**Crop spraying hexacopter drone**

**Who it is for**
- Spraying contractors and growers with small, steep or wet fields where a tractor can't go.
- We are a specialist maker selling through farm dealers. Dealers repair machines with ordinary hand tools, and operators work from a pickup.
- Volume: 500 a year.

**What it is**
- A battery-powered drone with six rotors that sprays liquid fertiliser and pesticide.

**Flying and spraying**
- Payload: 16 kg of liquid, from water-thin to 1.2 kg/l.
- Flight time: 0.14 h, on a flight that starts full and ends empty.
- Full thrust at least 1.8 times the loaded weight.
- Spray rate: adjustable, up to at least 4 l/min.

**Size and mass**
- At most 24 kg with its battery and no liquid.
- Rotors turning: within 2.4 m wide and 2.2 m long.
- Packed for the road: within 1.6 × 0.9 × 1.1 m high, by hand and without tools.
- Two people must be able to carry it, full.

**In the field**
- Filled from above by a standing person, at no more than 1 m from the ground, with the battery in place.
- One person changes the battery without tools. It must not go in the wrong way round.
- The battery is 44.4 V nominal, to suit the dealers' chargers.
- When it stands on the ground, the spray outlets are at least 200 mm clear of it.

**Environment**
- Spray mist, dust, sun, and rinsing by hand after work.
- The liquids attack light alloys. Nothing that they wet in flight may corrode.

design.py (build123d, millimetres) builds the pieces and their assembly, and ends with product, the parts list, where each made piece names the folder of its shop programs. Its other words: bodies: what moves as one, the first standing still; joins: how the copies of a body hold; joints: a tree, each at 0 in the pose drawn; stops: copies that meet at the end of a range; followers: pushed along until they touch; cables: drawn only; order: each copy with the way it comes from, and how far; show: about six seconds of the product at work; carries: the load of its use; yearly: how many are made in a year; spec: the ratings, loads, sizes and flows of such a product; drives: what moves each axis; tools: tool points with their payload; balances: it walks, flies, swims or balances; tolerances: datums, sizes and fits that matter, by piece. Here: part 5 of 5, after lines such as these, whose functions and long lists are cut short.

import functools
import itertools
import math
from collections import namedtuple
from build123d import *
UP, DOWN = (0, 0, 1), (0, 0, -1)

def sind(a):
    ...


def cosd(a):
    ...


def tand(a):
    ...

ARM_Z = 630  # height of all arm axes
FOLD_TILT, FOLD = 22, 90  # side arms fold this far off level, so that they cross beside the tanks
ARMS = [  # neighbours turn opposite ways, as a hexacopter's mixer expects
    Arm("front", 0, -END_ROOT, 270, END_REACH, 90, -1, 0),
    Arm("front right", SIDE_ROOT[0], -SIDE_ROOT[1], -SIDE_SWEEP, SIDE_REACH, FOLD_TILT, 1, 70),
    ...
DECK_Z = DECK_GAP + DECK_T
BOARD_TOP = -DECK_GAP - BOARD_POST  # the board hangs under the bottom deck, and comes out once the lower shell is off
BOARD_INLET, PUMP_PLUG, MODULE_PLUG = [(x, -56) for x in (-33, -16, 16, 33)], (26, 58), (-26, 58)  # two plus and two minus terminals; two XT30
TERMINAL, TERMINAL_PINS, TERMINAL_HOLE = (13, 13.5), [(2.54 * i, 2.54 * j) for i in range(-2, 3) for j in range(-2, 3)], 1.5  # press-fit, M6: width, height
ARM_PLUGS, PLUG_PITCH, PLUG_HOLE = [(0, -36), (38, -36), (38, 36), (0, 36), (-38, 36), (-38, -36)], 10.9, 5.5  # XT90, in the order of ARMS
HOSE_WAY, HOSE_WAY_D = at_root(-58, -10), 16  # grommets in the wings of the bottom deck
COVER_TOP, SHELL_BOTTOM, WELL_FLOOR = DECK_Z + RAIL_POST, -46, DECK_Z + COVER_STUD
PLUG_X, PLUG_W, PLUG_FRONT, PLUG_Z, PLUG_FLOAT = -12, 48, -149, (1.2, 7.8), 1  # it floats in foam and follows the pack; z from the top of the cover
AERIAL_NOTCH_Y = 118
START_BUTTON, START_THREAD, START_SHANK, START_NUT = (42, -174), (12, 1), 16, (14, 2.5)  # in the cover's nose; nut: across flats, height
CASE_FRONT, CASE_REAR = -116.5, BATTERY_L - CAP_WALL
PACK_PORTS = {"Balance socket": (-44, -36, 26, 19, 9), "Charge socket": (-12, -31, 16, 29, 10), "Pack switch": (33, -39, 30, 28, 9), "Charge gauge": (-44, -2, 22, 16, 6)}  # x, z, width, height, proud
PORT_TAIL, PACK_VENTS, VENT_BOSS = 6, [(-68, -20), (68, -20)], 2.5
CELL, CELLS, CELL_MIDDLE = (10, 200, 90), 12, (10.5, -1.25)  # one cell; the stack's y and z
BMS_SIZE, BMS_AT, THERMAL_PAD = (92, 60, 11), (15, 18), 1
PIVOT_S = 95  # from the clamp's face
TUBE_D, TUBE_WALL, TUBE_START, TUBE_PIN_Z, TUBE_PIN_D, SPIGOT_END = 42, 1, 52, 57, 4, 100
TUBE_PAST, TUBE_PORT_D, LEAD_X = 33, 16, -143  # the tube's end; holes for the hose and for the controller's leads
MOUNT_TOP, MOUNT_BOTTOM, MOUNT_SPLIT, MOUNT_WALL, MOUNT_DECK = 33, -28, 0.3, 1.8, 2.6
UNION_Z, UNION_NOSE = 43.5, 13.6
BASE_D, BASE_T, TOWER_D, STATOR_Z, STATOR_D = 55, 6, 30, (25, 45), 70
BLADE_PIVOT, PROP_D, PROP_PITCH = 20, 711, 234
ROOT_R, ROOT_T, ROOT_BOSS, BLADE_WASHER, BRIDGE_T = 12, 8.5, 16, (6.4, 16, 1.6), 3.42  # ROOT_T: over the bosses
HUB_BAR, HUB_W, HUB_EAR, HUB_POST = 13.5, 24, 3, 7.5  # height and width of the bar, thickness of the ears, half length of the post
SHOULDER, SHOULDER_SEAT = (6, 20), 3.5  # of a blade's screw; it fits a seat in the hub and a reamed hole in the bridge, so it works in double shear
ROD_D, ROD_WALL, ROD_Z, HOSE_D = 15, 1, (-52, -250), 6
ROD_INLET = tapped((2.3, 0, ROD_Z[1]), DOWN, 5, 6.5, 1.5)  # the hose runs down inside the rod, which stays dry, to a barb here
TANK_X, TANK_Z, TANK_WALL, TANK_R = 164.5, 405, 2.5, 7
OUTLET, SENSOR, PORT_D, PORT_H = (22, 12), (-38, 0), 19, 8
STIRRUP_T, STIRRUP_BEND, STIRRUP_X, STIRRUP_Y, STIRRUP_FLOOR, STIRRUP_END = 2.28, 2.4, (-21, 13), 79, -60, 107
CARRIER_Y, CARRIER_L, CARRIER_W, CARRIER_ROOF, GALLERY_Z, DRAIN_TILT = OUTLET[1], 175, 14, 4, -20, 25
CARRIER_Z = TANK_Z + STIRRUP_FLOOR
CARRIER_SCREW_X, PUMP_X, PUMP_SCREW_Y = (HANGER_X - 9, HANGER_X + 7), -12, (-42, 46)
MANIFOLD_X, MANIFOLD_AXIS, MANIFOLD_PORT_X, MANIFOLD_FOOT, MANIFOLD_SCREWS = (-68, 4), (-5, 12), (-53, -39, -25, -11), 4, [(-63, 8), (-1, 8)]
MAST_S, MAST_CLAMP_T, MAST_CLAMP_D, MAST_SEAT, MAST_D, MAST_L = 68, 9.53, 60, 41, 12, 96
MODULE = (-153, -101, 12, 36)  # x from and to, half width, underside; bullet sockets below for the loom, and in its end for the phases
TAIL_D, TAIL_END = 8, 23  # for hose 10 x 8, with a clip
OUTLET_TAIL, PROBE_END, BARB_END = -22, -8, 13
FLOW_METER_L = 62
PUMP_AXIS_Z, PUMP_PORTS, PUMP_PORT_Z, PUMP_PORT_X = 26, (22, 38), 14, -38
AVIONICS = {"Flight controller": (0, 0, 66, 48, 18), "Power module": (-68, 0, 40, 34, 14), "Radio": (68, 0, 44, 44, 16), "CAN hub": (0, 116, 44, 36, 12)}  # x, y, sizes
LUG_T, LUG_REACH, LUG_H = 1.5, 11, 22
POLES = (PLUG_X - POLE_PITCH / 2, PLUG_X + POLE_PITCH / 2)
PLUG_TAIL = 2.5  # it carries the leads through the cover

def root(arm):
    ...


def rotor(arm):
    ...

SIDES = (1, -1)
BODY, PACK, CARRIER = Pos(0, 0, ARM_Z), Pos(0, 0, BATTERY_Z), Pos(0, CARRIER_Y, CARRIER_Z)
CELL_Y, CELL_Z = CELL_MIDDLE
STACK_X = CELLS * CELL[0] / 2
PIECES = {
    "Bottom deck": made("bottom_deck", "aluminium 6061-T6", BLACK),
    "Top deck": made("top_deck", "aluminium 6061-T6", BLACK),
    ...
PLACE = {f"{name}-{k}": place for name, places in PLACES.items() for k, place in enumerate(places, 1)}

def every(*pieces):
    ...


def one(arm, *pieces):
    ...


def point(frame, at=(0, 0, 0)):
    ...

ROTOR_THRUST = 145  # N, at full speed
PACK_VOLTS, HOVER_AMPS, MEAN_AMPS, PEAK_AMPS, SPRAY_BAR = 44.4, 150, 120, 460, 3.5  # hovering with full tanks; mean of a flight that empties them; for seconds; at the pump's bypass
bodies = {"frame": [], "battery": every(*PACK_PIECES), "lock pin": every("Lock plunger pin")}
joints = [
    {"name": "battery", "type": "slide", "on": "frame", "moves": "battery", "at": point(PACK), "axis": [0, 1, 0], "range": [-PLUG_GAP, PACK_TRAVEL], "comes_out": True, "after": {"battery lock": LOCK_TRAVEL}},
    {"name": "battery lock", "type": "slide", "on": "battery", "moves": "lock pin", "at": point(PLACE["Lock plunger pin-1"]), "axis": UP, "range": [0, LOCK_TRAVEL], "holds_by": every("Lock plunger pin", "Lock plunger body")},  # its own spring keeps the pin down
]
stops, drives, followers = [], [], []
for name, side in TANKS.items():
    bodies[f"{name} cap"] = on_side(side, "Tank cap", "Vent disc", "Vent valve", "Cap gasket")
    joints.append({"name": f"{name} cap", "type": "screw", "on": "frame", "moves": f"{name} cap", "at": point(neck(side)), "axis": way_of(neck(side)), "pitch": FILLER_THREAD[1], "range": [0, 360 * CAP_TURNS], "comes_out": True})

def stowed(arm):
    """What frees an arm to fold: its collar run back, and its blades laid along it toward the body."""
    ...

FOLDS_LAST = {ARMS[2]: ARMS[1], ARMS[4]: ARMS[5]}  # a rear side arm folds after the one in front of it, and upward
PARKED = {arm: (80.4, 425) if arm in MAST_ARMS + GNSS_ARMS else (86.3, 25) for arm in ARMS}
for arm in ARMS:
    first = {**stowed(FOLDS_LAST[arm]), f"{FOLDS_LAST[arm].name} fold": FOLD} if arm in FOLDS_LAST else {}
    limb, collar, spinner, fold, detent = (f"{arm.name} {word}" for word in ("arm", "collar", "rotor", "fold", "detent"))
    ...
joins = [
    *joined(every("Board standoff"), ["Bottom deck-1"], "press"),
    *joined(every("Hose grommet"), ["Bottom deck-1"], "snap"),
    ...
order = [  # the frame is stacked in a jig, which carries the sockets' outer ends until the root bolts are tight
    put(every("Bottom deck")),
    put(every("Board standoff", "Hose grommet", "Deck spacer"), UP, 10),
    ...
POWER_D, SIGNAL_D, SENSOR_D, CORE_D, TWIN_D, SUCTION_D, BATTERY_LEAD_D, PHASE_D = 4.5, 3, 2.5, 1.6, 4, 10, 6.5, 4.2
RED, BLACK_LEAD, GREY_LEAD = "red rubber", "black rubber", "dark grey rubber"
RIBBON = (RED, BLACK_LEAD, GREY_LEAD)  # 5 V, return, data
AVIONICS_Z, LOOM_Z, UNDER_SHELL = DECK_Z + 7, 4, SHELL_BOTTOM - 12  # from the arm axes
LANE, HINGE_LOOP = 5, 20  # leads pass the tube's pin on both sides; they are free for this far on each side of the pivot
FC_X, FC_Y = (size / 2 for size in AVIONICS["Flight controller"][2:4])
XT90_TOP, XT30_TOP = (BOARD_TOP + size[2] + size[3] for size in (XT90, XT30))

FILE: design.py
def cable(d, finish, *legs):
    """legs: (body, frame, corners). Every corner is rounded at a little over three diameters."""
    corners = [(body, (frame * Pos(at)).position) for body, frame, points in legs for at in points]
    ways = [(b - a).normalized() for (_, a), (_, b) in zip(corners, corners[1:])]
    through = [(*corners[0], ways[0])]
    for (body, at), a, b in zip(corners[1:], ways, ways[1:]):
        reach = 3.1 * d * tand(a.get_angle(b) / 2)
        through += [(body, at - a * reach, a), (body, at + b * reach, b)] if reach > 0.5 else [(body, at, (a + b).normalized())]
    through.append((*corners[-1], ways[-1]))
    return {"d": d, "finish": finish, "through": [[body, [round(v, 2) for v in at], [round(v, 4) for v in way]] for body, at, way in through]}


def link(d, finish, body, a, way_a, b, way_b):
    """One easy bend between two mouths."""
    return {"d": d, "finish": finish, "through": [[body, a, way_a], [body, b, way_b]]}


def in_body(*points):
    return "frame", BODY, points


def through_hinge(arm, y, z, start):
    """From the socket's mouth, over the pivot and past the tube's pin."""
    return [("frame", root(arm), [(start, y, z), (PIVOT_S - HINGE_LOOP, y, z)]), (f"{arm.name} arm", root(arm), [(PIVOT_S + HINGE_LOOP, y, z), (PIVOT_S + SPIGOT_END, y, z)])]


def grommet(sx, sy, across):
    """A spot in one of the four grommets."""
    return sx * HOSE_WAY[0], sy * (HOSE_WAY[1] + across)


def arm_cables(k, arm):
    limb, hand = f"{arm.name} arm", 1 if arm.x * arm.y >= 0 else -1  # hand: the side of the signal lead; the hose takes the other
    start, low = (-75 if arm.x else -52), MODULE[3]
    leads, (px, py) = [], ARM_PLUGS[k]
    for pole, finish in ((1, RED), (-1, BLACK_LEAD)):
        x = px + pole * math.copysign(PLUG_PITCH / 2, -arm.y)
        rise = [(LEAD_X - 70, pole * LANE, LOOM_Z), (LEAD_X + 1.5, pole * 2.5, LOOM_Z), (LEAD_X + 1.5, pole * 2.5, low)]
        leads.append(cable(POWER_D, finish, in_body((x, py, XT90_TOP), (x, py, XT90_TOP + 16)), *through_hinge(arm, pole * LANE, LOOM_Z, start), (limb, rotor(arm), rise)))
    x, end, z = math.copysign(24, arm.x) if arm.x else -10, math.copysign(1, arm.y), -2.5
    down = in_body((x, end * FC_Y, AVIONICS_Z), (x, end * 47, AVIONICS_Z), (x, end * 47, z))
    rise = [(LEAD_X - 70, hand * LANE, z), (LEAD_X - 3.2, 0, z), (LEAD_X - 3.2, 0, low)]
    leads.append(cable(SIGNAL_D, GREY_LEAD, down, *through_hinge(arm, hand * LANE, z, start), (limb, rotor(arm), rise)))
    for a in (30, 150, 270):  # the three phases, in a trefoil
        y, z = (PHASE_D / math.sqrt(3) * f(a) for f in (cosd, sind))
        leads.append(cable(PHASE_D, BLACK_LEAD, (limb, rotor(arm), [(MODULE[1], y, UNION_Z + z), (-31 - z, y, UNION_Z + z), (-22.5 - 1.2 * z, y, MOUNT_TOP + STATOR_Z[0] - 5)])))
    return leads


def spray_hose(arm, port_x):
    sx, sy = math.copysign(1, arm.x), math.copysign(1, arm.y)
    z, lane, back, x = CARRIER_Z + MANIFOLD_AXIS[1] - ARM_Z, -3.3, CARRIER_Y + (42 if sy > 0 else 49), sx * (93 if sy > 0 else 86)
    forward = [] if sy > 0 else [(sx * 94, -60, UNDER_SHELL)]
    under = in_body((port_x, CARRIER_Y + 12, z), (port_x, back, z), (x, back, z), (x, back, UNDER_SHELL), *forward, (*grommet(sx, sy, 2.4), UNDER_SHELL), (*grommet(sx, sy, 2.4), lane))
    y = -sx * sy * 5.5
    return cable(HOSE_D, BLACK_LEAD, under, *through_hinge(arm, y, lane, -20), (f"{arm.name} arm", rotor(arm), [(-100, y, lane), (0, 0, lane), (0, 0, ROD_Z[0] - 50), (*ROD_INLET.at[:2], ROD_Z[1] + 50), (*ROD_INLET.at[:2], ROD_Z[1] + BARB_END)]))


def sensor_lead(start, sx, x, hub_x):
    """Up the inner side of a tank, through a rear grommet and the rear window, to the hub."""
    spot, hub_front = (sx * HOSE_WAY[0] + x, HOSE_WAY[1] - 3.4), AVIONICS["CAN hub"][1] - AVIONICS["CAN hub"][3] / 2
    return cable(SENSOR_D, GREY_LEAD, in_body(*start, (*start[-1][:2], UNDER_SHELL + 7), (sx * 98, 70, UNDER_SHELL + 7), (*spot, UNDER_SHELL + 7), (*spot, -14), (hub_x, 70, -14), (hub_x, 70, AVIONICS_Z), (hub_x, hub_front, AVIONICS_Z)))


def aerial_lead(arm, start, end):
    """Out through a notch in the cover and over the arm's root."""
    sx, y, z = math.copysign(1, arm.x), math.copysign(AERIAL_NOTCH_Y, arm.y), DECK_Z + 1.6
    return cable(SENSOR_D, BLACK_LEAD, in_body(*start, (sx * 72, y, z), (sx * 112, y, z)), ("frame", root(arm), [(-20, 0, DECK_Z + 2), (-4, 0, 42.5), *end]))


def battery_lead(k, x, y):
    """From the plug, over the front arm's bolts and down through the front window to its lug."""
    start, z = (PLUG_X + 10 * k - 15, PLUG_FRONT + 7), DECK_Z + 9.3
    return cable(BATTERY_LEAD_D, RED if x < 0 else BLACK_LEAD, in_body((*start, COVER_TOP - PLUG_TAIL), (*start, z), (x, y - LUG_REACH, z), (x, y - LUG_REACH, BOARD_TOP + TERMINAL[1] + LUG_H)))


def pump_lead(d, finish, start, across, y):
    """Out through the front right grommet, and down the tank's inner side."""
    spot = (HOSE_WAY[0] + across, 3.2 - HOSE_WAY[1])
    return cable(d, finish, in_body(*start, (72, -84, start[-1][2]), (*spot, start[-1][2]), (*spot, UNDER_SHELL + 6), (97, y - 31, UNDER_SHELL + 6), (97, y, PUMP_Z + PUMP_AXIS_Z), (TANK_X + PUMP_X - 23, y, PUMP_Z + PUMP_AXIS_Z)))


def suction_hose(outlet, tail):
    """Down from a tank, and in along the carrier."""
    start, end = point(PLACE[outlet], (0, 0, OUTLET_TAIL)), point(PLACE[tail], (0, 0, TAIL_END))
    return cable(SUCTION_D, BLACK_LEAD, ("frame", Pos(), [start, (*start[:2], end[2]), end]))


def in_pack(d, finish, *points):
    return cable(d, finish, ("battery", PACK, points))


def cell_link(k):
    """Where the tabs of cells k and k + 1 are joined; 0 and 12 are the ends of the stack."""
    return max(min(CELL[0] * k - STACK_X, STACK_X - CELL[0] / 2), CELL[0] / 2 - STACK_X), CELL_Z + (-1) ** k * 30


def cell_tap(k):
    """From a cell's tab to the management board."""
    (x, z), end_x, y = cell_link(k), BMS_LEFT + 8 + 6 * k, BMS_BACK + 4.5
    x, end_z = x + CELL[0] / 2 * (0 < k < CELLS), -8.5 if k % 2 else 43
    return in_pack(1, GREY_LEAD, (x, CELL_FRONT, z), (x, y, z), (end_x, y, end_z), (end_x, BMS_BACK, end_z))


def port_leads(name, d, pitch):
    """Two leads from the top of a port's tail up to the management board."""
    x, z, _, high, _ = PACK_PORTS[name]
    return [in_pack(d, finish, (x + s * pitch / 2, PORT_Y, z + high / 2 - 2), (x + s * pitch / 2, PORT_Y, BMS_FOOT)) for s, finish in zip(SIDES, (BLACK_LEAD, RED))]


TANK_FLOOR, CELL_FRONT = TANK_Z - ARM_Z, CELL_Y - CELL[1] / 2
PUMP_Z = TANK_FLOOR + STIRRUP_FLOOR + STIRRUP_T
BMS_BACK, BMS_FOOT, BMS_LEFT = CASE_FRONT + THERMAL_PAD + BMS_SIZE[2], BMS_AT[1] - BMS_SIZE[1] / 2, BMS_AT[0] - BMS_SIZE[0] / 2
PORT_Y, STRAP_Y, STRAP_T, SOCKET_Z = CASE_FRONT + PORT_TAIL / 2 + 0.3, BMS_BACK - 3, 2.5, -50.7
UP_THE_MAST = [(MAST_S - 8, 0, 42.5), (MAST_S - 8, 0, MAST_SEAT + MAST_L)]
STRAINER = PLACE["Suction strainer-1"]
PUMP_PORT = [(TANK_X + PUMP_X + PUMP_PORT_X, y, ARM_Z + PUMP_Z + PUMP_PORT_Z) for y in PUMP_PORTS]

# Supply rails:
#   44.4 V, 150 A hovering full, 460 A for seconds: twelve cells -> management board (a tap from every cell, protection, fuse; the pack switch cuts the drives) -> socket and plug ->
#   two 8 AWG silicone leads a pole -> two 250 A terminals a pole on the power board.
#   5 V, 5 A: power board -> power module -> flight controller, which feeds the radio, the hub, the sensors and the GNSS antenna.
# Each motor, 25 A hovering and 77 A at peak: an XT90 on the power board -> red and black 12 AWG -> its controller (80 A) -> three 12 AWG phase leads; a CAN lead from the flight controller.
#   They are sensorless and have no brakes.
# Pump: a fused XT30 on the power board feeds its own driver. The flight controller sets its speed by pulses, to hold the flow meter's reading to the ground speed; without pulses it stands still.
#   At 5 l/min the four tips need 3.3 bar; its bypass opens at 3.5. Level probes and flow meter: inputs of the CAN hub. Rod antennas: coax from the radio. Start button: input of the flight controller.
# Signal plugs, bullet plugs and the hoses' clips are left out
cables = [
    *[battery_lead(k, *spot) for k, spot in enumerate(BOARD_INLET)],
    *[lead for k, arm in enumerate(ARMS) for lead in arm_cables(k, arm)],
    cable(TWIN_D, RED, in_body((*MODULE_PLUG, XT30_TOP), (*MODULE_PLUG, AVIONICS_Z), (-68, MODULE_PLUG[1], AVIONICS_Z), (-68, 17, AVIONICS_Z))),
    *[cable(CORE_D, finish, in_body((x0, y, AVIONICS_Z), (x1, y, AVIONICS_Z))) for x0, x1 in ((-48, -FC_X), (FC_X, 46)) for y, finish in zip((-3, 0, 3), RIBBON)],
    *[cable(CORE_D, finish, in_body((x, FC_Y, AVIONICS_Z), (x, 98, AVIONICS_Z))) for x, finish in zip((-3, 0, 3), RIBBON)],
    pump_lead(TWIN_D, BLACK_LEAD, [(*PUMP_PLUG, XT30_TOP), (*PUMP_PLUG, 20), (60, 20, 20)], -1.4, -35),
    pump_lead(SENSOR_D, GREY_LEAD, [(30, -FC_Y, AVIONICS_Z), (30, -42, AVIONICS_Z), (30, -42, 24)], 2.2, -28),
    *[sensor_lead([(s * (TANK_X + SENSOR[0]), 0, TANK_FLOOR - PORT_H + PROBE_END), (s * (TANK_X + SENSOR[0]), 0, TANK_FLOOR - 33), (s * 97, 0, TANK_FLOOR - 33)], s, -1.5 * s, 18 * s) for s in SIDES],
    sensor_lead([(30, CARRIER_Y + MANIFOLD_AXIS[0] + 9.5, PUMP_Z + 10), (30, 46, PUMP_Z + 10), (97, 46, PUMP_Z + 10)], 1, 1.5, 14),
    aerial_lead(ARMS[1], [(72, -22, AVIONICS_Z)], UP_THE_MAST),
    aerial_lead(ARMS[4], [(60, 22, AVIONICS_Z), (60, 92, AVIONICS_Z + 5), (-72, 92, AVIONICS_Z + 5)], UP_THE_MAST),
    aerial_lead(ARMS[5], [(-FC_X, -20, AVIONICS_Z), (-42, -20, AVIONICS_Z), (-42, -50, AVIONICS_Z), (-72, -50, AVIONICS_Z)], [(20, 0, 52), (MAST_S - 22.5, 0, 56)]),
    cable(SENSOR_D, GREY_LEAD, in_body((*START_BUTTON, COVER_TOP - START_SHANK), (*START_BUTTON, AVIONICS_Z), (START_BUTTON[0], -14, AVIONICS_Z), (FC_X, -14, AVIONICS_Z))),
    # in the battery, drawn at their thickness: copper links 25 x 1 from cell to cell; sleeved copper straps 16 x 2.5 to the management board and, 22 apart, on to the socket
    *[in_pack(1, "copper", (x - 5, CELL_FRONT, z), (x - 5, CELL_FRONT - 5, z), (x + 5, CELL_FRONT - 5, z), (x + 5, CELL_FRONT, z)) for x, z in map(cell_link, range(1, CELLS))],
    *[in_pack(STRAP_T, BLACK_LEAD, (x, CELL_FRONT, z), (x, STRAP_Y, z), (BMS_LEFT, STRAP_Y, z)) for x, z in [cell_link(0)]],
    *[in_pack(STRAP_T, RED, (x, CELL_FRONT, z), (x, BMS_BACK, z)) for x, z in [cell_link(CELLS)]],
    *[in_pack(STRAP_T, finish, (x, STRAP_Y, BMS_FOOT), (x, STRAP_Y, SOCKET_Z), (x, CASE_FRONT, SOCKET_Z)) for x, finish in zip(POLES, (RED, BLACK_LEAD))],
    # thirteen cell taps, a 14-way ribbon from the board to the balance socket, and the leads of the panel's other ports
    *map(cell_tap, range(CELLS + 1)),
    in_pack(1, GREY_LEAD, (-38, PORT_Y, -28.5), (BMS_LEFT + 6, PORT_Y, BMS_FOOT)),
    *port_leads("Charge socket", 4.5, 7),
    *port_leads("Pack switch", CORE_D, 6),
    *[in_pack(1, finish, (-40, CASE_FRONT + PORT_TAIL, z), (-40, BMS_BACK - 2, z), (BMS_LEFT, BMS_BACK - 2, z)) for z, finish in zip((-5, -2, 1), RIBBON)],
    # liquid, in hose from end to end: tanks -> suction block -> strainer -> pump -> flow meter -> manifold -> nozzles
    *map(suction_hose, every("Tank outlet"), every("Suction tail")),
    cable(SUCTION_D, BLACK_LEAD, ("frame", STRAINER, [(26, 0, 8), (60, 0, 8)]), ("frame", Pos(), [(40, PUMP_PORT[1][1] + 14, 318), (86, *PUMP_PORT[1][1:]), PUMP_PORT[1]])),
    link(SUCTION_D, BLACK_LEAD, "frame", PUMP_PORT[0], (-1, 0, 0), point(PLACE["Flow meter-1"], (0, 0, FLOW_METER_L)), (-1, 0, 0)),
    *[spray_hose(arm, x) for arm, x in zip([ARMS[4], ARMS[5], ARMS[1], ARMS[2]], MANIFOLD_PORT_X)],
]


product = {
    "name": "Crop spraying hexacopter drone",
    "yearly": 500,
    "pieces": PIECES,
    "bodies": bodies,
    "joins": joins,
    "joints": joints,
    "stops": stops,
    "drives": drives,
    "followers": followers,
    "tools": [{"on": cradle, "at": point(PLACE[cradle]), "payload_kg": 8} for cradle in every("Cradle")],  # 8 litres of water a tank, or 6.7 of a dense solution
    "carries": [{"on": [cradle], "newtons": 80} for cradle in every("Cradle")],
    "balances": True,
    "tolerances": {  # both shoulder screws pass the bridge and enter their seats
        name: {"general": "ISO 2768-mK", "datums": [[0, HUB_W / 3, 0], [BLADE_PIVOT, 0, z]], "features": [{"at": [x, 0, z], "d": SHOULDER[0], "size": "H8", "position": zone} for x in (-BLADE_PIVOT, BLADE_PIVOT)]}
        for name, z, zone in (("Propeller hub", HUB_BAR - SHOULDER_SEAT / 2, 0.03), ("Propeller bridge", BRIDGE_T / 2, 0.05))
    },
    "cables": cables,
    "order": order,
    "show": [
        {"move": {f"{arm.name} rotor": 1800 for arm in ARMS}, "seconds": 3.2, "steady": True},
        {"move": {joint: value for arm in ARMS for joint, value in stowed(arm).items()}, "seconds": 0.9},
        {"move": {f"{arm.name} fold": FOLD for arm in ARMS if arm not in FOLDS_LAST}, "seconds": 1.1},
        {"move": {f"{arm.name} fold": FOLD for arm in FOLDS_LAST}, "seconds": 1},
        {"move": {f"{arm.name} {joint}": angle for arm in ARMS for joint, angle in zip(("fold", "collar"), PARKED[arm])}, "seconds": 0.5},
    ],
    "spec": {
        "grams": 24000,
        "volts": PACK_VOLTS,
        "watts": PACK_VOLTS * MEAN_AMPS,
        "run_hours": 0.14,
        "loads": [{"on": one(arm, "Propeller hub"), "newtons": ROTOR_THRUST, "way": UP} for arm in ARMS[:3]],  # full thrust on an end arm, and on a side arm of each kind
        "flows": [  # the stretches between the hoses: suction block, manifold, nozzle
            {"of": "water", "bar": 0.1, "in": point(PLACE["Suction tail-1"], (0, 0, TAIL_END - 2)), "out": point(STRAINER, (24, 0, 8)), "bore": 5},
            {"of": "water", "bar": SPRAY_BAR, "in": point(PLACE["Flow meter-1"], (0, 0, FLOW_METER_L - 2)), "out": point(PLACE["Hose fitting-1"], (0, 0, 17)), "bore": 2.5},
            {"of": "water", "bar": SPRAY_BAR, "in": point(PLACE["Rod fitting-1"], (0, 0, BARB_END - 2)), "out": point(PLACE["Spray tip-1"], (0, 0, -384)), "bore": 2},
        ],
    },
}
